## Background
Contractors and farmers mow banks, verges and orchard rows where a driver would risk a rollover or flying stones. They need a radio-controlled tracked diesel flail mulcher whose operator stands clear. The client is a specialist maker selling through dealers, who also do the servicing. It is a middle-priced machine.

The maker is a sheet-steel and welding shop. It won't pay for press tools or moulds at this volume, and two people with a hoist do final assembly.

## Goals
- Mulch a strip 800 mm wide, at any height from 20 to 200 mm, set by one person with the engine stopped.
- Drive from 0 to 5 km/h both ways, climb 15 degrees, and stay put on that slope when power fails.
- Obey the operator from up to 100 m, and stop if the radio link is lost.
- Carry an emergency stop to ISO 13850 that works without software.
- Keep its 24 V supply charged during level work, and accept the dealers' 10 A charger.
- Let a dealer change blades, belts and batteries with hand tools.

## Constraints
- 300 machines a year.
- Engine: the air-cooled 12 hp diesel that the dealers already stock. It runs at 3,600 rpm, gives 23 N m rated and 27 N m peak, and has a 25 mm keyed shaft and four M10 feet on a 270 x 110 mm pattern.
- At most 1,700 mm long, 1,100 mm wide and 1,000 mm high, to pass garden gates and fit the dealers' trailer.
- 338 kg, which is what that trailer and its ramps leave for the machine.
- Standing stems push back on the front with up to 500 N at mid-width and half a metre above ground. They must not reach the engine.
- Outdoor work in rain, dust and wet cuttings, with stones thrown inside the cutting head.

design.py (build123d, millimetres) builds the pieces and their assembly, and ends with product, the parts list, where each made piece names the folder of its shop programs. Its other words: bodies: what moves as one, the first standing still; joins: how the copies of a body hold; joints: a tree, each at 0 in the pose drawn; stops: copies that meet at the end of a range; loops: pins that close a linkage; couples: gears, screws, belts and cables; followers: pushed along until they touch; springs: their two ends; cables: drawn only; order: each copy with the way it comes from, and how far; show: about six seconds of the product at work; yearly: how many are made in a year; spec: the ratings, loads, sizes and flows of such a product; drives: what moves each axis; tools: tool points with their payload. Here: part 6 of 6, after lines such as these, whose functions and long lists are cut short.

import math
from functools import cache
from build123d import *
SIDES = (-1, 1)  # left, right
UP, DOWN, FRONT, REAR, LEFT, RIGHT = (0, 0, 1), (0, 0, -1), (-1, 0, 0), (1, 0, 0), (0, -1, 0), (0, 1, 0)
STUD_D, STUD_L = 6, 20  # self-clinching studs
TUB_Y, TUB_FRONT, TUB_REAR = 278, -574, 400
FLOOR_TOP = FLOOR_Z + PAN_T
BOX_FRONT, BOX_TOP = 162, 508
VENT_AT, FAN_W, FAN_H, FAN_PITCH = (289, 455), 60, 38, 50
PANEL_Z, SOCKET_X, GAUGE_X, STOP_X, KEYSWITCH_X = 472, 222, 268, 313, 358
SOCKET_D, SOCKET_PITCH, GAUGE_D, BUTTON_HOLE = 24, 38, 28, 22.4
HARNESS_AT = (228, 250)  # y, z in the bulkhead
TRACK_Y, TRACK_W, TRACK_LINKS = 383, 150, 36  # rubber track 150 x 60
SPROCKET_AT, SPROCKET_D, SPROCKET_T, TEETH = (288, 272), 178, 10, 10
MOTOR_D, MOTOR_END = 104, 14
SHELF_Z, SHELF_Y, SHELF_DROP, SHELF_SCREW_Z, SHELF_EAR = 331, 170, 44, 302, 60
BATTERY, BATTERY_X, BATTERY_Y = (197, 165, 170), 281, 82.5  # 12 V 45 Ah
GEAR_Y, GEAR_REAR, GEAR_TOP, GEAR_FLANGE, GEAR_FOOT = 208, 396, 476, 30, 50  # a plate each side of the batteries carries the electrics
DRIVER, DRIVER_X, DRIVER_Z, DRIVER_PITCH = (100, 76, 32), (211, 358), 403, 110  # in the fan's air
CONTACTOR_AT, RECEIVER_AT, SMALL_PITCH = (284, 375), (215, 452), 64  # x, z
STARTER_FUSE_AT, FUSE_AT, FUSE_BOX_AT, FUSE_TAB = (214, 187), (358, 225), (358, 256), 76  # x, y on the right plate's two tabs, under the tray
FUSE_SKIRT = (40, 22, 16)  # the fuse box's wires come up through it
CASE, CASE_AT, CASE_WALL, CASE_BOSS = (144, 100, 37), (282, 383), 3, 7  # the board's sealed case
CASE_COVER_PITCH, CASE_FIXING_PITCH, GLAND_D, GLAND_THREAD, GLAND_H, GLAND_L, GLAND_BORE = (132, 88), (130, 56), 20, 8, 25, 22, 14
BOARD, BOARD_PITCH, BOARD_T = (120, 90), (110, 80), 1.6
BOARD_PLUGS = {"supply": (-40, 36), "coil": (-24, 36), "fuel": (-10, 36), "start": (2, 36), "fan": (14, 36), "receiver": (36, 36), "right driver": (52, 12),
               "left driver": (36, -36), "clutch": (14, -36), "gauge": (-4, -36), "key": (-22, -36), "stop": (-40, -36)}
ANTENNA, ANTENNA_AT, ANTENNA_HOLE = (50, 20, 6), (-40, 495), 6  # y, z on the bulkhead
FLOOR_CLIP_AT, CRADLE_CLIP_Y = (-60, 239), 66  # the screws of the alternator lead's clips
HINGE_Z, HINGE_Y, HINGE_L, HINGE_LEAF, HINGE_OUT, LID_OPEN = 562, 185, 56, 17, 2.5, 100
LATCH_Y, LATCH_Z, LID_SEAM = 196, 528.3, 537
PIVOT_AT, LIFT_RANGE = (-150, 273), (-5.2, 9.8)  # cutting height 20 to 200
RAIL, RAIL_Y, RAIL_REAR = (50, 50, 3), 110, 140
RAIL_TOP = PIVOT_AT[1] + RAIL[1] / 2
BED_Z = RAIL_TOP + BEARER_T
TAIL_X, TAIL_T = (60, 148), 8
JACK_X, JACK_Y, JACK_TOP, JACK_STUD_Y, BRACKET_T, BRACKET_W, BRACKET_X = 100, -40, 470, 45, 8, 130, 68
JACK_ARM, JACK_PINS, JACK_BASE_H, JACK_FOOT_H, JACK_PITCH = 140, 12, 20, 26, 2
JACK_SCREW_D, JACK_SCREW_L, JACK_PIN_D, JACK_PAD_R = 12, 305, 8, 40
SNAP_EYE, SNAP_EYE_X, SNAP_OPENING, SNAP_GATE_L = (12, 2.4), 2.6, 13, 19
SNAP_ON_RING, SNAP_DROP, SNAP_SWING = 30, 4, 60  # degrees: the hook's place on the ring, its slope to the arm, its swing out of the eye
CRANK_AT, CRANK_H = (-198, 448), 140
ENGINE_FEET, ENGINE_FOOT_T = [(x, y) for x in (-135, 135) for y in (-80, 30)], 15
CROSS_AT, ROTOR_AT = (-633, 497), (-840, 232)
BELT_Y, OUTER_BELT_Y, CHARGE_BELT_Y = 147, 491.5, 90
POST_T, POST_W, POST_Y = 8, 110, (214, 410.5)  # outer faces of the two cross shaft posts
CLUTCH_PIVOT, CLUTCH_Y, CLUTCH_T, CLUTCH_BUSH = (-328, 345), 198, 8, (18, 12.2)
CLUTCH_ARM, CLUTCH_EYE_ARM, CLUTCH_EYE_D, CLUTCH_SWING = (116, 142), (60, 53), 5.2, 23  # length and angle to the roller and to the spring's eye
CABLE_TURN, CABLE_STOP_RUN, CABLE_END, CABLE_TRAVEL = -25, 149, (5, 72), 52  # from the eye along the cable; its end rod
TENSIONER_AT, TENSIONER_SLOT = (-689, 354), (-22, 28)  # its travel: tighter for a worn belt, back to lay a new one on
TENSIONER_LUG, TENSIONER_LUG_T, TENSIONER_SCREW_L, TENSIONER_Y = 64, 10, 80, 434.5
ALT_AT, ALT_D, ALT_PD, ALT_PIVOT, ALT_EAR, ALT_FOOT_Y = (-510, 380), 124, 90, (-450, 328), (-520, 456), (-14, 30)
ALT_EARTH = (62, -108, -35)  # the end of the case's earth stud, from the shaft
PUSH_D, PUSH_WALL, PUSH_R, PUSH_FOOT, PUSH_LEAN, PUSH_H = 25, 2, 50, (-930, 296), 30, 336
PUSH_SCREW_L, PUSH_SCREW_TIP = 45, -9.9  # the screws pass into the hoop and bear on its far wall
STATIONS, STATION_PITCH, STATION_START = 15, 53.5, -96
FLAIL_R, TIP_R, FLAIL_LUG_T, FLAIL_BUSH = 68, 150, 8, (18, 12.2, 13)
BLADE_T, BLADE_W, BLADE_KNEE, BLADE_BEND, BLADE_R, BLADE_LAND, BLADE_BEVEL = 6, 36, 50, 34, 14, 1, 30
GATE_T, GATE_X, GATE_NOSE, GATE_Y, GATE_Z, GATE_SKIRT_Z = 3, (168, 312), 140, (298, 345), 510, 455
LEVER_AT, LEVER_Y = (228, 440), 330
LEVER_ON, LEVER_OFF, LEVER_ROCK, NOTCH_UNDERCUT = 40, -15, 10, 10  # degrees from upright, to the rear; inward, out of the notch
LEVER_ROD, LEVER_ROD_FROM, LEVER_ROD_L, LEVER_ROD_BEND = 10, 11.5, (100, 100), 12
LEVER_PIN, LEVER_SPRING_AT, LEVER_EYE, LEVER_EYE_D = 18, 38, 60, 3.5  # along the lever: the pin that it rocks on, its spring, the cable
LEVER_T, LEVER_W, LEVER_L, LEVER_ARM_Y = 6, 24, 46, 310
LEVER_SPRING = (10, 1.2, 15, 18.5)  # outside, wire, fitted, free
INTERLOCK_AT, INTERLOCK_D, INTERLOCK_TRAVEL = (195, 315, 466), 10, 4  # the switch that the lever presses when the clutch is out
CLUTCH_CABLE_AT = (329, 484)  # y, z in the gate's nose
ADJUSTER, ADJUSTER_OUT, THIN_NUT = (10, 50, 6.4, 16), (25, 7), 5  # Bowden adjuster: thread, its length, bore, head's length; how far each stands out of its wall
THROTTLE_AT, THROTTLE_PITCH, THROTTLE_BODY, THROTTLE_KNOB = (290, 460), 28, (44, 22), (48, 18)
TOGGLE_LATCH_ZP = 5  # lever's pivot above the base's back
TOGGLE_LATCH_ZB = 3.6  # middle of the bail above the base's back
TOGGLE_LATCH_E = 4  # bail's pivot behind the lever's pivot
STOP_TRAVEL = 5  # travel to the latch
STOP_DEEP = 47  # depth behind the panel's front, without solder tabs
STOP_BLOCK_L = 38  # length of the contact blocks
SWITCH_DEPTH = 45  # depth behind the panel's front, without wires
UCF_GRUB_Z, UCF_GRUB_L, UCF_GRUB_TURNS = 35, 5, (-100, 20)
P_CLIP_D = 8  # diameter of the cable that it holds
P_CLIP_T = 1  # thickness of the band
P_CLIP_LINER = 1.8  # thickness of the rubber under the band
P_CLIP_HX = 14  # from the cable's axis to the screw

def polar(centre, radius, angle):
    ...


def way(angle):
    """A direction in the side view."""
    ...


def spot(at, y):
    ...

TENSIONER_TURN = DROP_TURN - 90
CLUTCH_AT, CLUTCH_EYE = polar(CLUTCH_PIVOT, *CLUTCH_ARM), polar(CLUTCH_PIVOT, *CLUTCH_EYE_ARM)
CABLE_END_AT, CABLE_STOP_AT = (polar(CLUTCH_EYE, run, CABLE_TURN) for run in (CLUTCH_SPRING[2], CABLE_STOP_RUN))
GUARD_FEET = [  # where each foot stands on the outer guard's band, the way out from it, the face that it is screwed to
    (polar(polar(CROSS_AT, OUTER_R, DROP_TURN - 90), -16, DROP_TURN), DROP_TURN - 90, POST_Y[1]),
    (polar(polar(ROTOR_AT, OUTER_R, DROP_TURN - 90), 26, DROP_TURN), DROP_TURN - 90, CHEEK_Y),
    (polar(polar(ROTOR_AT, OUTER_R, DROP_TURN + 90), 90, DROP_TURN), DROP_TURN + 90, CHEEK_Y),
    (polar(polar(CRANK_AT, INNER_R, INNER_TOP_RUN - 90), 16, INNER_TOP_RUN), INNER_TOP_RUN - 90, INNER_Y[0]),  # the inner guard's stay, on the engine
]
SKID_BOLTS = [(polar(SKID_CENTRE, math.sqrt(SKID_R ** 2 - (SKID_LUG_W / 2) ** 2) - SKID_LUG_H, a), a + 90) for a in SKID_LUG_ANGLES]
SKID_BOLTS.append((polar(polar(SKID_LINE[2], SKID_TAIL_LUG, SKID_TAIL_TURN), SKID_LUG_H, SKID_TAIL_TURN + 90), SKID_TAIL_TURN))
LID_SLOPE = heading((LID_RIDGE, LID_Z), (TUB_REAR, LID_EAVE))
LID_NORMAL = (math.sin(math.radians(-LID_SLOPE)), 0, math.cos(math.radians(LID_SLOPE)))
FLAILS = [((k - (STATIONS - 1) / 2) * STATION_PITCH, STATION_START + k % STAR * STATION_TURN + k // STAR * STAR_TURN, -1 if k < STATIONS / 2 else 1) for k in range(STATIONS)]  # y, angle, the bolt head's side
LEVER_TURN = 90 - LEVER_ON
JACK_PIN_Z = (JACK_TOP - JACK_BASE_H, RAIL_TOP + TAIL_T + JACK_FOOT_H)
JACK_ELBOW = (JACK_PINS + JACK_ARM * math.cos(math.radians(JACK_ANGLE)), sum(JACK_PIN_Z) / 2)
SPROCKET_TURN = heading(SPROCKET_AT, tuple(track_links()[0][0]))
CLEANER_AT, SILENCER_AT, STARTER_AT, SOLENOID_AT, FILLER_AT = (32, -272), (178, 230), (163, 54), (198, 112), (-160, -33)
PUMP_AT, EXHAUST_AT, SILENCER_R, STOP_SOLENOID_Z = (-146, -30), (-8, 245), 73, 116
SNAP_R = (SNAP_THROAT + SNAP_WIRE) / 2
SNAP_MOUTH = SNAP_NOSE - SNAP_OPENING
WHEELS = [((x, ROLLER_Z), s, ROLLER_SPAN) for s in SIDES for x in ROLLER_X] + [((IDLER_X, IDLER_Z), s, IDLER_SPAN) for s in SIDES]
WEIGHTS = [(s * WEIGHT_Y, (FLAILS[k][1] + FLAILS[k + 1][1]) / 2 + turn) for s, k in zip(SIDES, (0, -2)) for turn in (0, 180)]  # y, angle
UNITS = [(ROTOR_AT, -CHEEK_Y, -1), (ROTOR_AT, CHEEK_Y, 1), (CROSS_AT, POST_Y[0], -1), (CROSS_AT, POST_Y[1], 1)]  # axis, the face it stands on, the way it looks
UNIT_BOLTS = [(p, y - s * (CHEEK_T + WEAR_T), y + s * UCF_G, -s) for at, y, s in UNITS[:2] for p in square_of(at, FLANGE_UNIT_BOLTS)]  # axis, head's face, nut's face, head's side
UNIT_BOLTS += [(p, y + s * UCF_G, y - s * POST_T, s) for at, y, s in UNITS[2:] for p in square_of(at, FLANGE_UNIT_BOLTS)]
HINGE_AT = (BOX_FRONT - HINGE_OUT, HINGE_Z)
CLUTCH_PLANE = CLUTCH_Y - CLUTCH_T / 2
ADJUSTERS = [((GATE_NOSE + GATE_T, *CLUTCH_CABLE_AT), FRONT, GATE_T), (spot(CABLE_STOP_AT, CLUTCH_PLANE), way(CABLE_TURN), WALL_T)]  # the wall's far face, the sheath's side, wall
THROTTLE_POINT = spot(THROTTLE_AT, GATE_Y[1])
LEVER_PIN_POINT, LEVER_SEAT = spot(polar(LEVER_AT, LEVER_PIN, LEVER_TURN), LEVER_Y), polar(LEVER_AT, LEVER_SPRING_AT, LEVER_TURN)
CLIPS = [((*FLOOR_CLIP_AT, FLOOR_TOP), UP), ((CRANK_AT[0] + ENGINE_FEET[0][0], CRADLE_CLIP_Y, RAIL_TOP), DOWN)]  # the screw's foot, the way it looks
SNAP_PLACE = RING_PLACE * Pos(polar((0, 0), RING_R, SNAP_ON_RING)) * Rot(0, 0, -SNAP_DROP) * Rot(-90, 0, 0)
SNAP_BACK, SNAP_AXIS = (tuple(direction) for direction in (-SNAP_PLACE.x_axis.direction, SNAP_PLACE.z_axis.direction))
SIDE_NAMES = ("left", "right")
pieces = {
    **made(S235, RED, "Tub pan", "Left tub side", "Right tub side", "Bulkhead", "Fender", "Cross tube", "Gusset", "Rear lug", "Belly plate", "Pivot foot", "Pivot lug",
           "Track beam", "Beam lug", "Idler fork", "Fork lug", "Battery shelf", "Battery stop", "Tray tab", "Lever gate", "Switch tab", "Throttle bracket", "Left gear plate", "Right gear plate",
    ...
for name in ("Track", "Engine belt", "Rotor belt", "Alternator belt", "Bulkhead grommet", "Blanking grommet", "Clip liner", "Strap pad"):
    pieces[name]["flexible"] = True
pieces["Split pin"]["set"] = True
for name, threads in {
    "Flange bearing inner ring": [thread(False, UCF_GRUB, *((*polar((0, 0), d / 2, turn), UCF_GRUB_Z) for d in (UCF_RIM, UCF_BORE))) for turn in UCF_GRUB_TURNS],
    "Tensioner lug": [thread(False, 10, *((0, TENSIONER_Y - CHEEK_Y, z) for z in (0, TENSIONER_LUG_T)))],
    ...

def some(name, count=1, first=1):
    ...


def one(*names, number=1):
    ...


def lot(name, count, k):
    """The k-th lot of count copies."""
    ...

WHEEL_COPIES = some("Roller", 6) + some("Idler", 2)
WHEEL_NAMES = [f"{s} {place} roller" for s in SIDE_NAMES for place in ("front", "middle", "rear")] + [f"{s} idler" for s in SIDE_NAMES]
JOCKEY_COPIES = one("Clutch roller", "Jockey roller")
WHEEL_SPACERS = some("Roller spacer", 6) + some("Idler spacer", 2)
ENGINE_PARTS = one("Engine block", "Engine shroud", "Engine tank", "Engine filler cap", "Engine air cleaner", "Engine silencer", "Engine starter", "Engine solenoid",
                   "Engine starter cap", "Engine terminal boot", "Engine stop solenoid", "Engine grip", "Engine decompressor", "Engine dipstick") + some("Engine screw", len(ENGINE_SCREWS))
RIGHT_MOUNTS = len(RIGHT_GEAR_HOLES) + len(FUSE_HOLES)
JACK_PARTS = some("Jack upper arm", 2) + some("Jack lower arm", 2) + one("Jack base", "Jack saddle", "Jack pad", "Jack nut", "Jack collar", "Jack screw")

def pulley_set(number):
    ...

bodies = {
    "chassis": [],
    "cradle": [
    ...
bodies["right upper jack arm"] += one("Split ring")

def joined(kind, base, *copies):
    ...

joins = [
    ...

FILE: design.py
    *joined("weld", "Lever gate-1", *one("Throttle bracket", "Switch tab")), *joined("weld", "Lever arm-1", "Lever hub-1", *some("Lever ear", 2)),
    *joined("weld", "Hood-1", *one("Left cheek", "Right cheek", "Top beam", "Low beam", "Nose bar", "Inner post", "Outer post"), *some("Cradle rail", 2)),
    *(join for wall in one("Left cheek", "Right cheek") for join in joined("weld", wall, *one("Top beam", "Low beam", "Nose bar"))),
    *joined("weld", "Top beam-1", *one("Inner post", "Outer post", "Alternator strap")), *joined("weld", "Outer post-1", "Shaft tube-1"),
    *joined("weld", "Left cheek-1", "Push socket-1"), *joined("weld", "Right cheek-1", "Push socket-2", "Tensioner lug-1"),
    *(join for k in (1, 2) for join in joined("weld", f"Cradle rail-{k}", f"Pivot boss-{k}", *one("Low beam", "Front bearer", "Rear bearer", "Alternator bearer", "Tail plate"))),
    *joined("weld", "Alternator bearer-1", *some("Alternator lug", 2)), *joined("weld", "Clutch post-1", *one("Front bearer", "Cable stop")),
    *joined("weld", "Inner guard band-1", "Inner guard face-1", "Guard foot-4"), *joined("weld", "Outer guard band-1", "Outer guard face-1", *some("Guard foot", 3)),
    *joined("weld", "Alternator guard band-1", "Alternator guard face-1"), *joined("weld", "Cover frame-1", "Cover top-1"), *joined("weld", "Push hoop-1", *some("Push rail", 2)),
    *joined("weld", "Left skid-1", *lot("Skid lug", 3, 0)), *joined("weld", "Right skid-1", *lot("Skid lug", 3, 1)),
    *joined("weld", "Rotor tube-1", *some("Rotor disc", 4), *some("Balance weight", 4), *some("Flail lug", 2 * STATIONS)),
    *joined("weld", "Left stub-1", *lot("Rotor disc", 2, 0)), *joined("weld", "Right stub-1", *lot("Rotor disc", 2, 1)),
    *(join for k, wheel in enumerate(WHEEL_COPIES) for join in joined("press", wheel, *lot("Wheel bearing outer ring", 2, k))),
    *(join for ring, spacer in zip(some("Wheel bearing inner ring", 16), some("Axle spacer", 16)) for join in joined("press", ring, spacer)),
    *(join for k in range(2) for join in (
        *joined("press", JOCKEY_COPIES[k], *lot("Jockey bearing outer ring", 2, k)), *joined("press", f"Drive axle-{k + 1}", *lot("Axle bearing inner ring", 2, k)),
        *joined("press", f"Pivot boss-{k + 1}", *lot("Pivot bush", 2, k)))),
    # Clinch nuts and studs hold by the sheet that flows into their undercut; they are drawn at the hole's size
    *joined("press", "Left gear plate-1", *lot("Gear plate nut", 2, 0), *some("Mounting nut", 2, RIGHT_MOUNTS + 1)),
    *joined("press", "Right gear plate-1", *lot("Gear plate nut", 2, 1), *some("Mounting nut", RIGHT_MOUNTS)), *joined("press", "Battery shelf-1", *some("Shelf nut", 4), *some("Stud", 2)),
    *joined("press", "Tub pan-1", "Stud-3"), *joined("press", "Hood-1", *some("Cover nut", 6)),
    *joined("crimp", "Top beam-1", *some("Rivet nut", 2)), *joined("crimp", "Cradle rail-1", "Rivet nut-3"),  # set blind with rivet tongs
    *joined("glue", "Battery strap-1", "Strap pad-1"), *joined("glue", "Bulkhead-1", "Antenna-1"),
    *joined("press", "Lever pin-1", *some("Lever ear", 2)), *joined("press", "Flange bearing housing-1", "Bearing cap-1"),
    *joined("linked", "Jack upper arm-2", "Split ring-1"),
]


def hinge(name, on, at, axis=RIGHT, **more):
    return {"name": name, "type": "hinge", "on": on, "moves": more.pop("moves", name), "at": list(at), "axis": list(axis), **more}


def jack_point(s, y, z):
    return [JACK_X, JACK_Y + s * y, z]


def jack_turns(lift):
    """Degrees of the jack's screw that rock the cradle by lift."""
    opened = JACK_PIN_Z[0] - JACK_PIN_Z[1] + (JACK_X - PIVOT_AT[0]) * math.tan(math.radians(lift)) + (RAIL[1] / 2 + TAIL_T + JACK_PAD_R) * (1 - 1 / math.cos(math.radians(lift)))
    return int(2 * (JACK_ELBOW[0] - JACK_PINS - math.sqrt(JACK_ARM ** 2 - (opened / 2) ** 2)) / JACK_PITCH * 360)


LEVER_SWING = LEVER_ON - LEVER_OFF
joints = [
    *(hinge(f"{name} sprocket", "chassis", spot(SPROCKET_AT, s * TRACK_Y)) for s, name in zip(SIDES, SIDE_NAMES)),
    *(hinge(name, "chassis", spot(at, s * TRACK_Y)) for name, (at, s, _) in zip(WHEEL_NAMES, WHEELS)),
    hinge("lift", "chassis", spot(PIVOT_AT, 0), moves="cradle", range=list(LIFT_RANGE)),
    hinge("crankshaft", "cradle", spot(CRANK_AT, 0)),
    hinge("alternator", "cradle", spot(ALT_AT, 0)),
    hinge("cross shaft", "cradle", spot(CROSS_AT, sum(POST_Y) / 2)),
    hinge("rotor", "cradle", spot(ROTOR_AT, 0)),
    *(hinge(f"blade {2 * k + n + 1}", "rotor", spot(polar(ROTOR_AT, FLAIL_R, a), y + e * BLADE_T / 2), slack=True) for k, (y, a, _) in enumerate(FLAILS) for n, e in enumerate(SIDES)),
    hinge("clutch", "cradle", spot(CLUTCH_PIVOT, CLUTCH_Y), LEFT, range=[0, CLUTCH_SWING]),
    {"name": "cable end", "type": "slide", "on": "cradle", "moves": "cable end", "at": spot(CABLE_STOP_AT, CLUTCH_PLANE), "axis": way(CABLE_TURN + 180), "range": [0, CABLE_TRAVEL]},
    hinge("clutch jockey", "clutch", spot(CLUTCH_AT, BELT_Y)),
    hinge("tensioner jockey", "cradle", spot(TENSIONER_AT, OUTER_BELT_Y)),
    *(hinge(f"{name} upper jack arm", "chassis", jack_point(s, JACK_PINS, JACK_PIN_Z[0]), REAR) for s, name in zip(SIDES, SIDE_NAMES)),
    hinge("left lower jack arm", "left upper jack arm", jack_point(-1, *JACK_ELBOW), REAR),
    hinge("jack saddle", "left lower jack arm", jack_point(-1, JACK_PINS, JACK_PIN_Z[1]), REAR),
    hinge("right lower jack arm", "jack saddle", jack_point(1, JACK_PINS, JACK_PIN_Z[1]), REAR),
    hinge("jack nut", "left upper jack arm", jack_point(-1, *JACK_ELBOW), REAR),
    hinge("jack collar", "right lower jack arm", jack_point(1, *JACK_ELBOW), REAR),
    # The jack's hook crank sets the cutting height: it hooks into the screw's eye and slants up over the right fender.
    # The thread holds the head at rest, and the snap hook keeps it from creeping while the engine shakes it; the hook is taken out of the eye for the crank.
    # The crank is kept in the tray and isn't drawn
    {"name": "jack screw", "type": "screw", "on": "jack nut", "moves": "jack screw", "at": jack_point(-1, *JACK_ELBOW), "axis": LEFT, "pitch": JACK_PITCH,
     "range": [jack_turns(lift) for lift in LIFT_RANGE], "after": {"snap gate": SNAP_OPENING, "snap hook": SNAP_SWING}},
    hinge("snap hook", "right upper jack arm", SNAP_PLACE.position, SNAP_AXIS, slack=True, after={"snap gate": SNAP_OPENING}),
    {"name": "snap gate", "type": "slide", "on": "snap hook", "moves": "snap gate", "at": list((SNAP_PLACE * Pos(SNAP_MOUTH, -SNAP_R)).position), "axis": SNAP_BACK, "range": [0, SNAP_OPENING]},
    hinge("lever", "chassis", spot(LEVER_AT, LEVER_Y), LEFT, range=[0, LEVER_SWING], after={"lever rod": LEVER_ROCK}, holds_by=["Lever rod-1", "Lever gate-1"]),
    hinge("lever rod", "lever", LEVER_PIN_POINT, way(LEVER_TURN - 90), range=[0, LEVER_ROCK]),
    {"name": "clutch switch", "type": "slide", "on": "chassis", "moves": "clutch switch", "at": list(INTERLOCK_AT), "axis": FRONT, "range": [0, INTERLOCK_TRAVEL]},
    hinge("throttle", "chassis", THROTTLE_POINT, range=[0, 100], holds_by=["Throttle knob-1", "Throttle body-1"]),
    # "hand": a latch stays shut past its dead centre, under the pull of its bail
    *(joint for s, name in zip(SIDES, SIDE_NAMES) for joint in (
        hinge(f"{name} latch", "chassis", (TUB_REAR + TOGGLE_LATCH_ZP, s * LATCH_Y, LATCH_Z), LEFT, range=[0, 130], holds_by="hand"),
        hinge(f"{name} bail", f"{name} latch", (TUB_REAR + TOGGLE_LATCH_ZB, s * LATCH_Y, LATCH_Z - TOGGLE_LATCH_E), RIGHT, range=[0, 150]))),
    hinge("lid", "chassis", spot(HINGE_AT, 0), LEFT, range=[0, LID_OPEN], after={f"{name} {part}": angle for name in SIDE_NAMES for part, angle in (("bail", 150), ("latch", 130))}),
    {"name": "stop button", "type": "slide", "on": "chassis", "moves": "stop button", "at": [STOP_X, -TUB_Y, PANEL_Z], "axis": RIGHT, "range": [0, STOP_TRAVEL]},
    hinge("key", "chassis", (KEYSWITCH_X, -TUB_Y, PANEL_Z), RIGHT, range=[0, 90]),  # off, run, start
]
loops = [
    {"between": ["right upper jack arm", "jack collar"], "at": jack_point(1, *JACK_ELBOW), "axis": REAR},
    {"between": ["jack collar", "jack screw"], "at": jack_point(1, *JACK_ELBOW), "axis": RIGHT},
]
couples = [
    *({"follows": name, "drive": f"{SIDE_NAMES[s > 0]} sprocket", "between": [copy, f"Sprocket-{1 + (s > 0)}"], "belt": f"Track-{1 + (s > 0)}"}
      for name, copy, (_, s, _) in zip(WHEEL_NAMES, WHEEL_COPIES, WHEELS)),
    {"follows": "alternator", "drive": "crankshaft", "between": one("Alternator rotor", "Engine pulley"), "belt": "Alternator belt-1"},
    # Cross shaft and rotor follow only while the clutch is in, as drawn; let out, its belts have 24 mm of slack
    # "crossed": no belt is crossed, the jockeys run on the belts' backs and so turn the other way
    {"follows": "cross shaft", "drive": "crankshaft", "between": one("Shaft pulley", "Engine pulley"), "belt": "Engine belt-2"},
    {"follows": "clutch jockey", "drive": "crankshaft", "between": one("Clutch roller", "Engine pulley"), "belt": "Engine belt-2", "crossed": True},
    {"follows": "rotor", "drive": "cross shaft", "between": ["Shaft pulley-3", "Shaft pulley-2"], "belt": "Rotor belt-2"},
    {"follows": "tensioner jockey", "drive": "cross shaft", "between": ["Jockey roller-1", "Shaft pulley-2"], "belt": "Rotor belt-2", "crossed": True},
    # The lever first lifts the roller to the belts and then stretches the spring; arm and cable are drawn at their mean ratios
    *({"follows": name, "drive": "lever", "ratio": travel / LEVER_SWING, "cable": True} for name, travel in (("clutch", CLUTCH_SWING), ("cable end", CABLE_TRAVEL))),
    {"follows": "left upper jack arm", "drive": "right upper jack arm", "ratio": -1, "between": some("Jack upper arm", 2)},
    {"follows": "right lower jack arm", "drive": "jack saddle", "ratio": 1, "between": some("Jack lower arm", 2)[::-1]},
]


def put(copies, come_from=None, travel=0, **more):
    return {"put": [copies] if isinstance(copies, str) else copies, **({"from": list(come_from), "travel": travel} if come_from else {}), **more}


def group(name, steps, come_from=None, travel=0, **more):
    return [{"group": name, "steps": steps}, put(f"@{name}", come_from, travel, **more)]


def ring_pair(place, number):
    return one(f"{place} bearing outer ring", f"{place} bearing inner ring", number=number)


def wheel_steps(wheel, spacer, place, k):
    return [put(wheel), put(ring_pair(place, 2 * k + 1), LEFT, 40), put(spacer, RIGHT, 70), put(ring_pair(place, 2 * k + 2), RIGHT, 40)]


def flange_unit(number):
    return one("Flange bearing housing", "Flange bearing outer ring", "Flange bearing inner ring", number=number)


def grub_steps(k):
    _, _, s = UNITS[k]
    return [put(screw, way(-s * (90 - 90 * s + turn)), 60) for screw, turn in zip(lot("Grub screw", 2, k), UCF_GRUB_TURNS)]


def unit_bolts(k):
    s = UNIT_BOLTS[4 * k][3]
    pairs = [lot("Bearing bolt", 2, 2 * k + n) for n in range(2)]
    bolts = [put(pair, path=[[0, s * 42, 0], [e * 70, 0, 0], [0, 0, -260 if UNITS[k][0] == ROTOR_AT else 150]]) for pair, e in zip(pairs, SIDES)]
    if k == 1:  # the last flail stands in front: the low bolt comes from below, the high one over the tube
        bolts[:1] = [put(pairs[0][0], path=[[0, s * 42, 0], [0, 0, -260]]), put(pairs[0][1], path=[[0, s * 42, 0], [0, 0, 20], [153, 0, 0], [0, 0, -280]])]
    return [*bolts, put(lot("Bearing washer", 4, k), (0, -s, 0), 20), put(lot("Bearing nut", 4, k), (0, -s, 0), 20)]


def pulley_steps(number, out):
    key, washer, spring, screw, wheel = pulley_set(number)
    return [put(key, REAR, 20), put(wheel, out, 90), put(washer, out, 40), put(spring, out, 40), put(screw, out, 50)]


def adjuster_steps(k):
    out, (near, far) = ADJUSTERS[k][1], lot("Adjuster nut", 2, k)
    back = Vector(out) * -1
    return [*group(f"adjuster {k + 1}", [put(f"Cable adjuster-{k + 1}"), put(near, back, ADJUSTER[1])], out, ADJUSTER[1]), put(far, back, ADJUSTER[1] - ADJUSTER_OUT[k])]


def jockey_steps(k, stub):
    out = (0, SIDES[k], 0)
    return [*wheel_steps(JOCKEY_COPIES[k], f"Jockey spacer-{k + 1}", "Jockey", k), put(stub, Vector(out) * -1, 55), put(f"Jockey washer-{k + 1}", out, 25)]


def track_steps(k):
    s, n = SIDES[k], k + 1
    out, inward, radial = (0, s, 0), (0, -s, 0), way(SPROCKET_TURN)
    steps = group(f"fork {n}", [put(f"Idler fork-{n}"), put(f"Fork lug-{n}", UP, 20)], DOWN, 170)
    steps += [put(lot("Tension nut", 3, k)[:2], UP, 40), put(f"Tension bolt-{n}", REAR, 165), put(lot("Tension nut", 3, k)[2], FRONT, 100)]
    for w in (w for w, wheel in enumerate(WHEELS) if wheel[1] == s):
        steps += group(WHEEL_NAMES[w], wheel_steps(WHEEL_COPIES[w], WHEEL_SPACERS[w], "Wheel", w) + [put(spacer, (0, e, 0), 25) for spacer, e in zip(lot("Axle spacer", 2, w), SIDES)], DOWN, 200)
        steps += [put(f"Axle bolt-{w + 1}", out, 145), put(f"Axle nut-{w + 1}", inward, 35)]
    steps += [put(one("Track motor", "Track motor output", number=n), UP, 320)]
    steps += group(f"drive axle {n}", [put(f"Drive axle-{n}"), put(ring_pair("Axle", 2 * k + 1), inward, 70), put(ring_pair("Axle", 2 * k + 2), out, 100),
                                       put(f"Axle housing-{n}", out, 140), put(lot("Axle key", 2, k), radial, 20)], out, 120)
    steps += [put(lot("Motor bolt", 4, k), out, 70), put(f"Sprocket hub-{n}", out, 90), put(f"Sprocket-{n}", out, 50), put(lot("Sprocket bolt", 4, k), out, 30),
              put(f"Hub washer-{n}", out, 30), put(f"Castle nut-{n}", out, 30), put(f"Split pin-{n}", radial, 40),
              put(f"Track-{n}", in_place="wound")]  # the endless track is levered on with the idler slid 34 back, which gives it 66 of slack
    return steps


def flail_steps(k):
    _, angle, s = FLAILS[k]
    first, second = lot("Blade", 2, k)
    return group(f"flail {k + 1}", [put(f"Flail bush-{k + 1}"), put(first, LEFT, 15), put(second, RIGHT, 15)], way(angle), 50) + [
        put(f"Flail bolt-{k + 1}", (0, s, 0), 46), put(f"Flail nut-{k + 1}", (0, -s, 0), 18)]


PUSH_UP = way(90 + PUSH_LEAN)
chassis_steps = [
    put("Tub pan-1"), put("Stud-3", DOWN, 20), put("Bulkhead-1", UP, 340), put("Jack bracket-1", FRONT, 30), put("Left tub side-1", LEFT, 80), put("Right tub side-1", RIGHT, 80),
    put(some("Cross tube", 2) + some("Rear lug", 4) + ["Belly plate-1"], DOWN, 50), put(some("Gusset", 6), UP, 30), put("Fender-1", LEFT, 30), put("Fender-2", RIGHT, 30),
    put(some("Track beam", 2), DOWN, 60), put(some("Beam lug", 2), UP, 30), put("Cage hoop-1", UP, 30), put(some("Cage rail", 2), RIGHT, 30), put("Cage hoop-2", RIGHT, 40),
]

cradle_frame = [
    put("Hood-1"), put(some("Cover nut", 6), DOWN, 10), put("Top beam-1", REAR, 30), put("Nose bar-1", FRONT, 30), put("Low beam-1", REAR, 60), put("Left cheek-1", LEFT, 30), put("Right cheek-1", RIGHT, 30),
    put(some("Cradle rail", 2), REAR, 60), put("Pivot boss-1", LEFT, 65), put("Pivot boss-2", RIGHT, 65),
    put(one("Front bearer", "Rear bearer", "Alternator bearer", "Tail plate"), UP, 30), put(some("Alternator lug", 2) + one("Clutch post", "Inner post", "Outer post"), UP, 30),
    put("Alternator strap-1", UP, 30), put("Cable stop-1", LEFT, 30), put("Shaft tube-1", LEFT, 20), put("Push socket-1", LEFT, 30), put(["Push socket-2", "Tensioner lug-1"], RIGHT, 30),
    put(some("Socket nut", 4), way(PUSH_LEAN), 20),
]
rotor_steps = [
    *(step for k, name in enumerate(one("Left stub", "Right stub")) for step in [{"group": name, "steps": [
        put(name), put(f"Rotor disc-{2 * k + 1}", (0, -SIDES[k], 0), 30), put(f"Rotor disc-{2 * k + 2}", (0, SIDES[k], 0), 130)]}]),
    put("Rotor tube-1"), put("@Left stub-1", LEFT, 110), put("@Right stub-1", RIGHT, 110),
    *(put(lot("Flail lug", 2, k), way(a), 30) for k, (_, a, _) in enumerate(FLAILS)),
    *(step for k in range(STATIONS) for step in flail_steps(k)), *(put(weight, way(a), 30) for weight, (_, a) in zip(some("Balance weight", 4), WEIGHTS)),
    put("Wear plate-1", LEFT, 60), put("Wear plate-2", RIGHT, 110), put("Blanking grommet-1", LEFT, 10), put("Blanking grommet-2", RIGHT, 10),
]
cradle_steps = [
    *cradle_frame, put(some("Pivot bush", 4)[::2], LEFT, 25), put(some("Pivot bush", 4)[1::2], RIGHT, 25),
    *(step for k, s in enumerate(SIDES) for step in (
        put(f"Pivot sleeve-{k + 1}", (0, s, 0), 70), *group(f"pivot foot {k + 1}", [put(f"Pivot foot-{k + 1}"), put(lot("Pivot lug", 2, k), UP, 20)], DOWN, 60),
        put(f"Pivot bolt-{k + 1}", (0, s, 0), 115), put(f"Pivot nut-{k + 1}", (0, -s, 0), 30))),
    put(some("Rivet nut", 2), UP, 20), put("Rivet nut-3", LEFT, 20), put(one("Clip band", "Clip liner", number=2), DOWN, 60), put("Clip screw-1", DOWN, 60),
    *adjuster_steps(1), put("Cable end-1", way(CABLE_TURN + 180), CABLE_END[1]),
    *group("rotor", rotor_steps, DOWN, 330), put(flange_unit(1), LEFT, 50), put(flange_unit(2), RIGHT, 100), *unit_bolts(0), *unit_bolts(1),
    put(flange_unit(3), LEFT, 30), *unit_bolts(2), put(flange_unit(4), RIGHT, 30), *unit_bolts(3), put("Cross shaft-1", RIGHT, 370),
    *(step for k in range(len(UNITS)) for step in grub_steps(k)), put("Bearing cap-1", LEFT, 30),
    *pulley_steps(1, LEFT), *pulley_steps(2, RIGHT), *pulley_steps(3, RIGHT),
    *group("tensioner", [*jockey_steps(1, "Tensioner spacer-1"), put("Tensioner axle-1", RIGHT, 140)], RIGHT, 140),
    *(put(copy, path=[[0, -28, 0], [0, 0, -300]]) for copy in ("Tensioner washer-1", "Jockey nut-2")),
    *(step for k, (name, s) in enumerate(zip(one("Left skid", "Right skid"), SIDES)) for step in (
        *group(name, [put(name), *(put(lug, way(turn + 90), 20) for lug, (_, turn) in zip(lot("Skid lug", 3, k), SKID_BOLTS))], (0, s, 0), 120),
        put(lot("Skid bolt", 3, k)[:2], path=[[0, -s * 68, 0], [0, 0, -220]]), put(lot("Skid bolt", 3, k)[2], path=[[0, -s * 33, 0], [110, 0, 0], [0, 0, -150]]),
        put(lot("Skid washer", 3, k), (0, s, 0), 20), put(lot("Skid nut", 3, k), (0, s, 0), 20))),
    put(one("Alternator", "Alternator rotor"), way(45), 250), put("Alternator bolt-1", RIGHT, 82), put("Alternator nut-1", LEFT, 22), put("Alternator screw-1", RIGHT, 18),
    *group("clutch", [*jockey_steps(0, "Clutch spacer-1"), put("Clutch arm-1", RIGHT, 20),
                      put("Clutch axle-1", RIGHT, 105), put("Jockey nut-1", LEFT, 30), put("Clutch bush-1", RIGHT, 20)], path=[[0, -3, 0], [0, 0, 300]]),
    put("Clutch washer-1", LEFT, 20), put("Clutch bolt-1", LEFT, 47), put("Clutch nut-1", RIGHT, 25), put("Clutch spring-1", way(CABLE_TURN + 90), 60),
    put([*ENGINE_PARTS, "Engine crankshaft-1"], UP, 300),
    *(put(lot("Engine bolt", 2, k), path=[[0, 0, 26], [e * 60, 0, 0], [0, -400, 0]]) for k, e in enumerate(SIDES)), *pulley_steps(4, RIGHT),
    put("Tensioner nut-1", way(TENSIONER_TURN), 20), put("Tensioner screw-1", way(TENSIONER_TURN), TENSIONER_SCREW_L),
    put("Alternator belt-1", in_place="wound"), put(some("Engine belt", 3) + some("Rotor belt", 3), in_place="wound"),  # endless belts, laid on slack
    *group("inner guard", [put("Inner guard band-1"), put("Inner guard face-1", RIGHT, 20), put("Guard foot-4", way(GUARD_FEET[3][1]), 20)], path=[[0, 110, 0], [0, 0, 260]]),
    *group("outer guard", [put("Outer guard band-1"), put("Outer guard face-1", RIGHT, 20), *(put(f"Guard foot-{k + 1}", way(GUARD_FEET[k][1]), 20) for k in range(3))], RIGHT, 130),
    put(some("Guard screw", 6), RIGHT, 20),
    *group("alternator guard", [put("Alternator guard band-1"), put("Alternator guard face-1", LEFT, 20)], LEFT, 160),
    put(some("Alternator guard screw", 2), UP, 20), put("Alternator guard screw-3", LEFT, 20),
    *group("top cover", [put("Cover frame-1"), put("Cover top-1", UP, 20)], UP, 30), put(some("Cover screw", 6), UP, 20),
    *group("push bar", [put("Push hoop-1"), put(some("Push rail", 2), Vector(PUSH_UP) * -1, 260)], PUSH_UP, 110),
    put(some("Push bar nut", 4), way(PUSH_LEAN), 20), put(some("Push bar screw", 4), way(PUSH_LEAN), PUSH_SCREW_L),
]
lid_steps = [put("Lid-1"), put("Handle-1", LID_NORMAL, 20), put(some("Handle screw", 2), way(LID_SLOPE - 90), 15), put(some("Latch catch", 2), REAR, 20), put(lot("Latch rivet", 4, 1), REAR, 10)]
shelf_steps = [put("Battery shelf-1"), put(some("Stud", 2), DOWN, 25), put(lot("Shelf nut", 2, 0), REAR, 10), put(lot("Shelf nut", 2, 1), FRONT, 10), put(some("Battery stop", 2), UP, 20)]
left_gear_steps = [
    put("Left gear plate-1"), put(lot("Gear plate nut", 2, 0), REAR, 10), put(some("Mounting nut", 2, RIGHT_MOUNTS + 1), RIGHT, 10),
    put(one("Receiver", "Board case"), LEFT, 20), put(some("Mounting screw", 2, RIGHT_MOUNTS + 1), LEFT, 30), put(lot("Case screw", 4, 0), RIGHT, 15),
    put("Cable gland-1", FRONT, 12), put("Cable gland-2", REAR, 12), put("Control board-1", LEFT, 40), put(some("Board screw", 4), LEFT, 40),
    put("Case cover-1", LEFT, 20), put(lot("Case screw", 4, 1), LEFT, 15),
]
right_gear_steps = [
    put("Right gear plate-1"), put(lot("Gear plate nut", 2, 1), REAR, 10), put(lot("Mounting nut", 6, 0), LEFT, 10), put(lot("Mounting nut", 6, 1), DOWN, 10),
    put(some("Motor driver", 2) + one("Contactor"), RIGHT, 70), put(lot("Mounting screw", 6, 0), RIGHT, 75),
    put(one("Starter fuse", "Main fuse"), UP, 20), put(one("Fuse box", "Start relay"), UP, 30), put(lot("Mounting screw", 6, 1), UP, 40),
]
jack_steps = [put(one("Snap hook", "Snap hook gate")), put(JACK_PARTS, REAR, 40, aside={"Snap hook gate-1": list(Vector(SNAP_BACK) * SNAP_OPENING)}), put("Split ring-1", in_place="threaded")]
order = [
    *chassis_steps, *track_steps(0), *track_steps(1), put("Rating plate-1", REAR, 10), put(some("Plate rivet", 4), REAR, 10), put(one("Bulkhead grommet", "Antenna"), FRONT, 15),
    put("Charging socket-1", LEFT, 30), put(some("Socket screw", 2), LEFT, 15), put("Charge gauge-1", LEFT, 35), put("Gauge nut-1", RIGHT, 30),
    put(one("Stop button body", "Stop button head"), LEFT, 20), put("Stop button nut-1", RIGHT, 15), put("Stop button contacts-1", RIGHT, 10),
    put(one("Key switch head", "Key switch lock"), LEFT, 20), *(put(copy, RIGHT, 45) for copy in one("Key switch nut", "Key switch contacts")),
    *group("shelf", shelf_steps, UP, 230), put(lot("Shelf screw", 2, 0), FRONT, 15), put(lot("Shelf screw", 2, 1), REAR, 15),
    *group("left gear", left_gear_steps, path=[[0, 0, STUD_L - 2], [0, 25, 0], [0, 0, 180]]), *group("right gear", right_gear_steps, UP, 190), put(some("Gear plate screw", 4), FRONT, 15),
    put("Fan-1", UP, 90), put(some("Fan screw", 4), RIGHT, 15),
    *(put(battery, UP, 190) for battery in some("Battery", 2)), *group("strap", [put("Battery strap-1"), put("Strap pad-1", DOWN, 180)], UP, 190),
    put(one("Clip band", "Clip liner"), UP, 30), put(some("Stud nut", 3), UP, 190),
    *group("tray", [put("Tray-1"), put(some("Tray tab", 4), DOWN, 20)], UP, 60), put(lot("Tray screw", 2, 0), FRONT, 15), put(lot("Tray screw", 2, 1), REAR, 15),
    *group("lid", lid_steps, UP, 60), put(some("Hinge fixed leaf", 2) + some("Hinge lid leaf", 2), FRONT, 20), put(some("Hinge rivet", 8), FRONT, 10),
    *(put(one("Latch base", "Latch lever", "Latch bail", number=n), path=[[0, 0, 3], [20, 0, 0]]) for n in (1, 2)), put(lot("Latch rivet", 4, 0), FRONT, 10),
    *group("hand controls", [
        put("Lever gate-1"), put("Throttle bracket-1", RIGHT, 20), put("Switch tab-1", LEFT, 30), *adjuster_steps(0),
        put(one("Clutch switch", "Clutch switch plunger"), path=[[-20, 0, 0], [0, -40, 0]]), put("Clutch switch nut-1", REAR, 20),
        *group("lever", [put("Lever arm-1"), put("Lever hub-1", LEFT, 45), put(some("Lever ear", 2), RIGHT, 20), put("Spring pilot-1", LEFT, 15), put("Lever spring-1", RIGHT, 30),
                         put("Lever sleeve-1", LEFT, 45)], LEFT, 60),
        put("Lever bolt-1", RIGHT, 65), put("Lever washer-1", LEFT, 25), put("Lever nut-1", LEFT, 25),
        put("Lever rod-1", way(LEVER_TURN), 100), put("Lever pin-1", way(LEVER_TURN - 90), 20), put("Lever knob-1", (Rot(90, 0, LEVER_TURN) * Pos(way(-LEVER_ROD_BEND))).position, 25),
        put(one("Throttle body", "Throttle knob"), RIGHT, 50), put(some("Throttle nut", 2), LEFT, 15)], RIGHT, 100),
    put("Gate bolt-1", path=[[0, 0, 22], [-110, 0, 0], [0, 0, 150]]), put("Gate bolt-2", path=[[0, 0, 22], [170, 0, 0]]), put(some("Gate nut", 2), DOWN, 14),
    *group("jack", jack_steps, path=[[0, 0, -22], [-90, 0, 0], [0, 0, 250]]), put(some("Jack stud nut", 2), UP, 20),
    *group("cradle", cradle_steps, FRONT, 760), put(some("Pivot foot bolt", 8), DOWN, 20),
]


def cable(d, finish, *stations):
    """A station is (point, direction) on the chassis, or (point, direction, body)."""
    return {"d": d, "finish": finish, "through": [[body[0] if body else "chassis", list(point), list(direction)] for point, direction, *body in stations]}


def lead(d, finish, *corners, r=0):
    """A cable along corners, (x, y, z) on the chassis or (x, y, z, body). It bends round each with the radius r, or four diameters, as far as there is room."""
    points = [Vector(corner[:3]) for corner in corners]
    runs = [b - a for a, b in zip(points, points[1:])]
    room = [run.length / (2 if 0 < k < len(runs) - 1 else 1) for k, run in enumerate(runs)]
    stations = [(points[0], runs[0].normalized(), *corners[0][3:])]
    for k, (before, after) in enumerate(zip(runs, runs[1:])):
        back = min((r or 4 * d) * math.tan(math.radians(before.get_angle(after) / 2)), *room[k:k + 2])
        stations += [(points[k + 1] + run.normalized() * e * back, run.normalized(), *corners[k + 1][3:]) for run, e in ((before, -1), (after, 1))]
    stations.append((points[-1], runs[-1].normalized(), *corners[-1][3:]))
    return cable(d, finish, *(b for a, b in zip([None, *stations], stations) if not a or (b[0] - a[0]).length > 0.1))


def post(front, s, x=0, y=0):
    """A battery's post, or a place beside it."""
    return (BATTERY_X + (-1 if front else 1) * (BATTERY[0] / 2 - 20) + x, s * (BATTERY_Y + BATTERY[1] / 2 - 20 + y), SHELF_Z + BATTERY[2] - 15)


def from_board(name, end, turn, z):
    """From a plug, out through the case's front (-1) or rear (1) gland, in which it lies at the angle turn, then up or down to z."""
    (plug_x, plug_z), (y, level) = BOARD_PLUGS[name], polar((-GEAR_Y - GLAND_H, CASE_AT[1]), 4.7, turn)
    plug, out = (CASE_AT[0] + plug_x, CASE_AT[1] + plug_z), CASE_AT[0] + end * (CASE[0] / 2 + GLAND_L + 13)
    return [spot(plug, -GEAR_Y - CASE_BOSS - BOARD_T), spot(plug, y), (CASE_AT[0] + end * 52, y, level), (out, y, level), (out, y, z)]


def to_harness(x, y, z):
    """A place in line with the bulkhead's grommet, y and z off its middle."""
    return (x, HARNESS_AT[0] + y, HARNESS_AT[1] + z)


def up_to(end, z):
    """Up from the height z, to an end above."""
    return [(*end[:2], z), end]


def driver_foot(k, x):
    return (DRIVER_X[k] + x, STUD_Y, DRIVER_Z - DRIVER[0] / 2)


def skirt(x, y):
    return (FUSE_BOX_AT[0] + x, FUSE_BOX_AT[1] + y, GEAR_TOP - FUSE_SKIRT[2])


def on_engine(x, y, z):
    return (CRANK_AT[0] + x, y, CRANK_AT[1] + z, "cradle")


LIVE, EARTH, SHEATH = "red plastic", "black plastic", "black rubber"
STUD_Y, AISLE_Y, FUSE_Z = GEAR_Y + 16, 188, GEAR_TOP + 16  # the drivers' and the contactor's terminals; the room beside the batteries; the fuses' terminals
SWITCHED, LIVE_STUD = ((CONTACTOR_AT[0] + s * 12, STUD_Y, CONTACTOR_AT[1] + 33) for s in SIDES)
DRIVER_SIDES = (DRIVER_X[0] + DRIVER[1] / 2, DRIVER_X[1] - DRIVER[1] / 2)  # the two that face each other
MOTOR_ENTRY = (MOTOR_D / 2 - 4, 62)  # radius, y
CLUTCH_SHEATH = [((20, 290, 450), (-1, -0.6, -0.6)), ((-50, 232, 330), (-0.6, -0.4, -1)),
                 *((spot(polar(CABLE_STOP_AT, r, CABLE_TURN), CLUTCH_PLANE), way(CABLE_TURN + 180), "cradle") for r in (34, 27))]
LEVER_HOOK = polar(LEVER_AT, LEVER_EYE, LEVER_TURN)  # the clutch cable's end is hooked through the rod
CLIP_H = P_CLIP_D / 2 + P_CLIP_LINER + P_CLIP_T
EARTH_BOLT = (CRANK_AT[0] + ENGINE_FEET[0][0] - 6, ENGINE_FEET[0][1] - 4, BED_Z + ENGINE_FOOT_T + 6)  # the front left engine bolt clamps the alternator's earth lead
# Supply rails
#   24 V: two 12 V 45 Ah batteries in series, charged as one by the alternator (70 A) or at the socket (10 A fuse). 25 mm2 leads, 9 mm.
#     150 A fuse: through the 200 A contactor to both motor drivers (60 A each, 120 A peak), and to the fuse box. The negative rail is the rear driver's terminal.
#     250 A fuse: to the 24 V starter, for seconds. It returns through the engine's earth lead.
#     Alternator: self-exciting, 16 mm2 leads, 8 mm. Its output goes to the contactor's live stud; the cradle is coated, so its case has an earth lead to a foot of the engine.
#     Fuse box: 3 A to the control board, 10 A to the socket, 20 A through the start relay to the coil of the starter's solenoid.
#   5 V, 0.5 A: the board's step-down converter, for its controller and the receiver.
# Loads and inputs
#   Track motors: phases (10 mm2), Hall sensors and brake in one 12 mm cable from each driver (front: right motor); the driver lifts the brake.
#   Contactor coil, stop solenoid, start relay, fan: one MOSFET and one plug each on the board. The key switch feeds the board's logic and loads.
#   The stop button's NC contacts lie in the supply of the contactor coil, the stop solenoid and the start relay, so it cuts drives, fuel and starter without software.
#   The clutch switch lies in the start relay's supply too: the starter turns only with the clutch lever out.
#   Receiver: four pulse channels to the board, its antenna outside the steel box. Drivers: speed, direction and enable from the board. Gauge: on the switched 24 V.
cables = [
    # Batteries, fuses, contactor and drivers
    lead(9, EARTH, post(True, -1, -7, -3), post(True, -1, -28, -11), post(True, 1, -28, -11), post(True, 1, -7, -3), r=27),
    lead(9, LIVE, post(False, 1, 3, 7), (FUSE_AT[0] + 16, FUSE_AT[1] - 15, FUSE_Z)),
    lead(9, LIVE, (FUSE_AT[0] - 26, STUD_Y, FUSE_Z), (*LIVE_STUD[:2], FUSE_Z), LIVE_STUD),
    lead(7, LIVE, SWITCHED, (*SWITCHED[:2], 436), (DRIVER_SIDES[0], STUD_Y, 436)),
    lead(7, LIVE, SWITCHED, (LIVE_STUD[0], STUD_Y + 12, SWITCHED[2]), (DRIVER_SIDES[1], STUD_Y + 6, SWITCHED[2])),
    lead(9, EARTH, post(False, -1, 3, 7), post(False, -1, 6, 43), (365, -AISLE_Y, 222), *up_to(driver_foot(1, -4), 222)),
    lead(7, EARTH, *((x, GEAR_Y + 6, 444) for x in DRIVER_SIDES)),
    *(lead(12, SHEATH, *up_to(driver_foot(k, x), SPROCKET_AT[1])[::-1], *(spot((end, SPROCKET_AT[1]), -s * MOTOR_ENTRY[1]) for end in (DRIVER_X[k] + x, SPROCKET_AT[0] + s * MOTOR_ENTRY[0])))
      for k, (s, x) in enumerate(zip(SIDES, (-11, 18)))),
    # Fuse box: feed, negative bus, socket
    lead(4, LIVE, LIVE_STUD, (LIVE_STUD[0], FUSE_BOX_AT[1] - 7, LIVE_STUD[2] - 4), *up_to(skirt(-16, -7), LIVE_STUD[2] - 4)),
    lead(4, EARTH, (345, STUD_Y, DRIVER_Z + DRIVER[0] / 2), (345, STUD_Y, 466), (345, FUSE_BOX_AT[1] - FUSE_SKIRT[1] / 2, 466)),
    lead(5, SHEATH, *up_to(skirt(14, 6), 205)[::-1], (372, -262, 205), (372, -262, 440), *up_to((SOCKET_X, -262, PANEL_Z - SOCKET_D / 2), 440)),
    # From the board's rear gland
    lead(4, SHEATH, *from_board("supply", 1, 195, 240), *up_to(skirt(16, -6), 240)),
    lead(3, SHEATH, *from_board("start", 1, 255, 245), *up_to(skirt(8, -6), 245)),
    lead(3, SHEATH, *from_board("fan", 1, 315, 250), (358, 254, 250), (358, 254, 395), *up_to((VENT_AT[0] + 24, 254, VENT_AT[1] - FAN_W / 2), 395)),
    lead(4, SHEATH, *from_board("left driver", 1, 15, 255), *up_to(driver_foot(1, 31), 255)),
    lead(3, SHEATH, *from_board("key", 1, 75, 415), *up_to((KEYSWITCH_X + 10, SWITCH_DEPTH - 8 - TUB_Y, PANEL_Z - 20), 436)),
    lead(3, SHEATH, *from_board("stop", 1, 135, 440), *up_to((STOP_X + 5, STOP_DEEP - 8 - TUB_Y, PANEL_Z - STOP_BLOCK_L / 2), 440)),
    # From its front gland
    lead(3, SHEATH, *from_board("coil", -1, 255, 316), (175, 232, 316), *up_to((CONTACTOR_AT[0] - 12, 232, CONTACTOR_AT[1] - 23), 316)),
    lead(4, SHEATH, *from_board("right driver", -1, 15, 321), *up_to(driver_foot(0, -30), 321)),
    lead(4, SHEATH, *from_board("receiver", -1, 135, RECEIVER_AT[1]), spot(RECEIVER_AT, -240), spot(RECEIVER_AT, -GEAR_Y - 17)),
    lead(3, SHEATH, *from_board("gauge", -1, 75, 443), (190, -253, 443), *up_to((GAUGE_X, -253, PANEL_Z - GAUGE_D / 2), 443)),
    lead(3, SHEATH, *up_to((RECEIVER_AT[0], -GEAR_Y - 9, RECEIVER_AT[1] + 22), 497)[::-1], (177, -185, 497), (177, ANTENNA_AT[0], ANTENNA_AT[1] + 1), (BOX_FRONT, *ANTENNA_AT)),
    lead(4, SHEATH, *from_board("fuel", -1, 195, 240), to_harness(185, -10, -8), to_harness(130, -10, -8), (60, 190, 190), (-235, 185, 190), (-290, -50, 215, "cradle"),
         (-385, -62, 225, "cradle"), on_engine(-187, -62, 40), on_engine(PUMP_AT[0] - 30, -86, STOP_SOLENOID_Z), on_engine(PUMP_AT[0] - 7, -86, STOP_SOLENOID_Z)),
    lead(4, SHEATH, *from_board("clutch", -1, 315, 262), to_harness(180, 6, 11), to_harness(140, 6, 11), (140, 258, 430), (145, INTERLOCK_AT[1], 440), (150, *INTERLOCK_AT[1:]),
         (INTERLOCK_AT[0] - 18, *INTERLOCK_AT[1:])),
    # To the engine: starter, earth, the starter's coil, alternator; the alternator's earth
    lead(9, LIVE, post(False, 1, -3, 7), post(False, 1, -12, 41), (STARTER_FUSE_AT[0] + 26, STARTER_FUSE_AT[1], FUSE_Z)),
    lead(9, SHEATH, (205, STARTER_FUSE_AT[1] + 15, FUSE_Z), (205, 252, FUSE_Z), (205, 252, 345), to_harness(205, -2, 9), to_harness(110, -2, 9), (40, 175, 250),
         (-25, 150, 500, "cradle"), on_engine(SOLENOID_AT[0] + 11, 105, SOLENOID_AT[1] - 12), on_engine(SOLENOID_AT[0] + 11, 54, SOLENOID_AT[1] - 12), r=50),
    lead(9, SHEATH, post(False, -1, -3, 7), post(False, -1, -12, 43), (200, -AISLE_Y, 480), (200, -AISLE_Y, 245), to_harness(200, -9, 1), to_harness(110, -9, 1), (30, 170, 243),
         (-35, 148, 470, "cradle"), on_engine(STARTER_AT[0], 110, STARTER_AT[1]), on_engine(STARTER_AT[0], 66, STARTER_AT[1]), r=40),
    lead(4, SHEATH, *up_to(skirt(-8, 7), 345)[::-1], (190, 263, 345), to_harness(190, 11, 4), to_harness(110, 11, 4), (42, 184, 252), (-28, 158, 505, "cradle"),
         on_engine(SOLENOID_AT[0] - 11, 100, SOLENOID_AT[1]), on_engine(SOLENOID_AT[0] - 11, 48, SOLENOID_AT[1]), r=22),
    lead(P_CLIP_D, SHEATH, LIVE_STUD, (LIVE_STUD[0], 252, LIVE_STUD[2]), (220, 252, 385), to_harness(215, 4, -8), to_harness(100, 4, -8),
         *((FLOOR_CLIP_AT[0] + x, FLOOR_CLIP_AT[1] - P_CLIP_HX, FLOOR_TOP + CLIP_H) for x in (70, -70)), (-250, 195, 200), (-268, 70, 222, "cradle"),
         *((CLIPS[1][0][0] + x, CRADLE_CLIP_Y - P_CLIP_HX, RAIL_TOP - CLIP_H, "cradle") for x in (58, -60)), (-400, -70, 318, "cradle"), (ALT_AT[0] + 66, -80, ALT_AT[1] - 44, "cradle")),
    lead(P_CLIP_D, EARTH, *((*corner, "cradle") for corner in (Vector(spot(ALT_AT, 0)) + ALT_EARTH, *((x, ALT_EARTH[1], EARTH_BOLT[2]) for x in (-420, -385)), EARTH_BOLT))),
    # Bowden cables: clutch, then throttle. The throttle's sheath, inner wire and nipples are drawn as one line
    cable(2.5, "steel", *((spot(LEVER_HOOK, LEVER_Y - s * LEVER_ROD / 2), LEFT, "lever rod") for s in SIDES), ((LEVER_HOOK[0] - 9, LEVER_Y - 14, LEVER_HOOK[1]), FRONT, "lever rod"),
          *(((GATE_NOSE + x, *CLUTCH_CABLE_AT), FRONT) for x in (60, -40)), *CLUTCH_SHEATH,
          (spot(polar(CABLE_END_AT, CABLE_END[1], CABLE_TURN), CLUTCH_PLANE), way(CABLE_TURN + 180), "cable end")),
    cable(6, SHEATH, ((GATE_NOSE - ADJUSTER_OUT[0] - 8, *CLUTCH_CABLE_AT), FRONT), *CLUTCH_SHEATH),
    lead(5, SHEATH, (THROTTLE_AT[0] - THROTTLE_BODY[0] / 2, 356, THROTTLE_AT[1] + 3), (30, 404, 460), (-12, 262, 438), (-58, 160, 450), (-100, 78, 560, "cradle"),
         on_engine(-150, 68, 118), on_engine(PUMP_AT[0], 45, 70), on_engine(PUMP_AT[0], -4, 70), r=120),
    # The engine's injection pipe, and the injector's leak-off hose
    lead(5, "steel", *(on_engine(*p) for p in ((PUMP_AT[0], -19, 126), (PUMP_AT[0], 40, 130), (-80, 66, 135), (-45, 62, 288), (45, 56, 295), (62, 0, 352), (62, -30, 345), (62, -30, 316)))),
    lead(7, SHEATH, *(on_engine(*p) for p in ((-102, -130, 290), (-50, -130, 302), (60, -118, 298), (104, -70, 290), (66, -34, 302))), r=40),
]

product = {
    "name": "Radio-controlled tracked diesel flail mulcher",
    "yearly": 300,
    "pieces": pieces, "bodies": bodies, "joins": joins, "joints": joints, "loops": loops, "couples": couples,
    "followers": [{"joint": "lift", "between": ["Tail plate-1", "Jack pad-1"], "toward": -1},
                  {"joint": "clutch switch", "between": ["Clutch switch plunger-1", "Lever ear-2"], "toward": -1},
                  # nothing pushes a bail: the hand lays it over its catch
                  *({"joint": f"{name} bail", "between": one("Latch bail", "Latch catch", number=k + 1) + lot("Latch rivet", 2, k + 2), "toward": -1} for k, name in enumerate(SIDE_NAMES))],
    "stops": [{"joint": "lid", "at": 0, "between": ["Lid-1", "Tray-1"]}, {"joint": "lid", "at": LID_OPEN, "between": ["Hinge lid leaf-1", "Hinge fixed leaf-1"]}],
    "springs": [{"copy": "Lever spring-1", "from": ["lever", spot(LEVER_SEAT, LEVER_ARM_Y)], "to": ["lever rod", spot(LEVER_SEAT, LEVER_ARM_Y + LEVER_SPRING[2])]},
                {"copy": "Clutch spring-1", "from": ["clutch", spot(CLUTCH_EYE, CLUTCH_PLANE)], "to": ["cable end", spot(CABLE_END_AT, CLUTCH_PLANE)]}],
    "drives": [*({"joint": f"{name} sprocket", "by": one("Track motor", "Track motor output", number=k + 1), "rated": 70, "peak": 140, "speed": 840, "brake": True}
                 for k, name in enumerate(SIDE_NAMES)),
               {"joint": "crankshaft", "by": one("Engine block", "Engine crankshaft"), "rated": 23, "peak": 27, "speed": 21600}],
    "tools": [{"on": "Rotor tube-1", "at": spot(ROTOR_AT, 0), "payload_kg": 0}],  # it carries no load
    "cables": cables, "order": order,
    "show": [{"move": {"crankshaft": 720}, "seconds": 1.5, "steady": True},
             {"move": {"crankshaft": 1800, "left sprocket": -540, "right sprocket": -540}, "seconds": 2, "steady": True},
             {"move": {"crankshaft": 2520, "left sprocket": -900, "right sprocket": -180}, "seconds": 1.5, "steady": True},
             {"move": {"snap gate": SNAP_OPENING}, "seconds": 0.2}, {"move": {"snap hook": SNAP_SWING}, "seconds": 0.3},
             {"move": {"jack screw": jack_turns(LIFT_RANGE[1])}, "seconds": 1.5}],  # the head is cranked up by hand, with the engine stopped
    "spec": {"grams": 338000, "volts": 24,
             "loads": [{"joint": "rotor", "newton_metres": 32}, {"joint": "left sprocket", "newton_metres": 140}, {"on": "Push hoop-1", "newtons": 500, "way": list(REAR)}]},
}
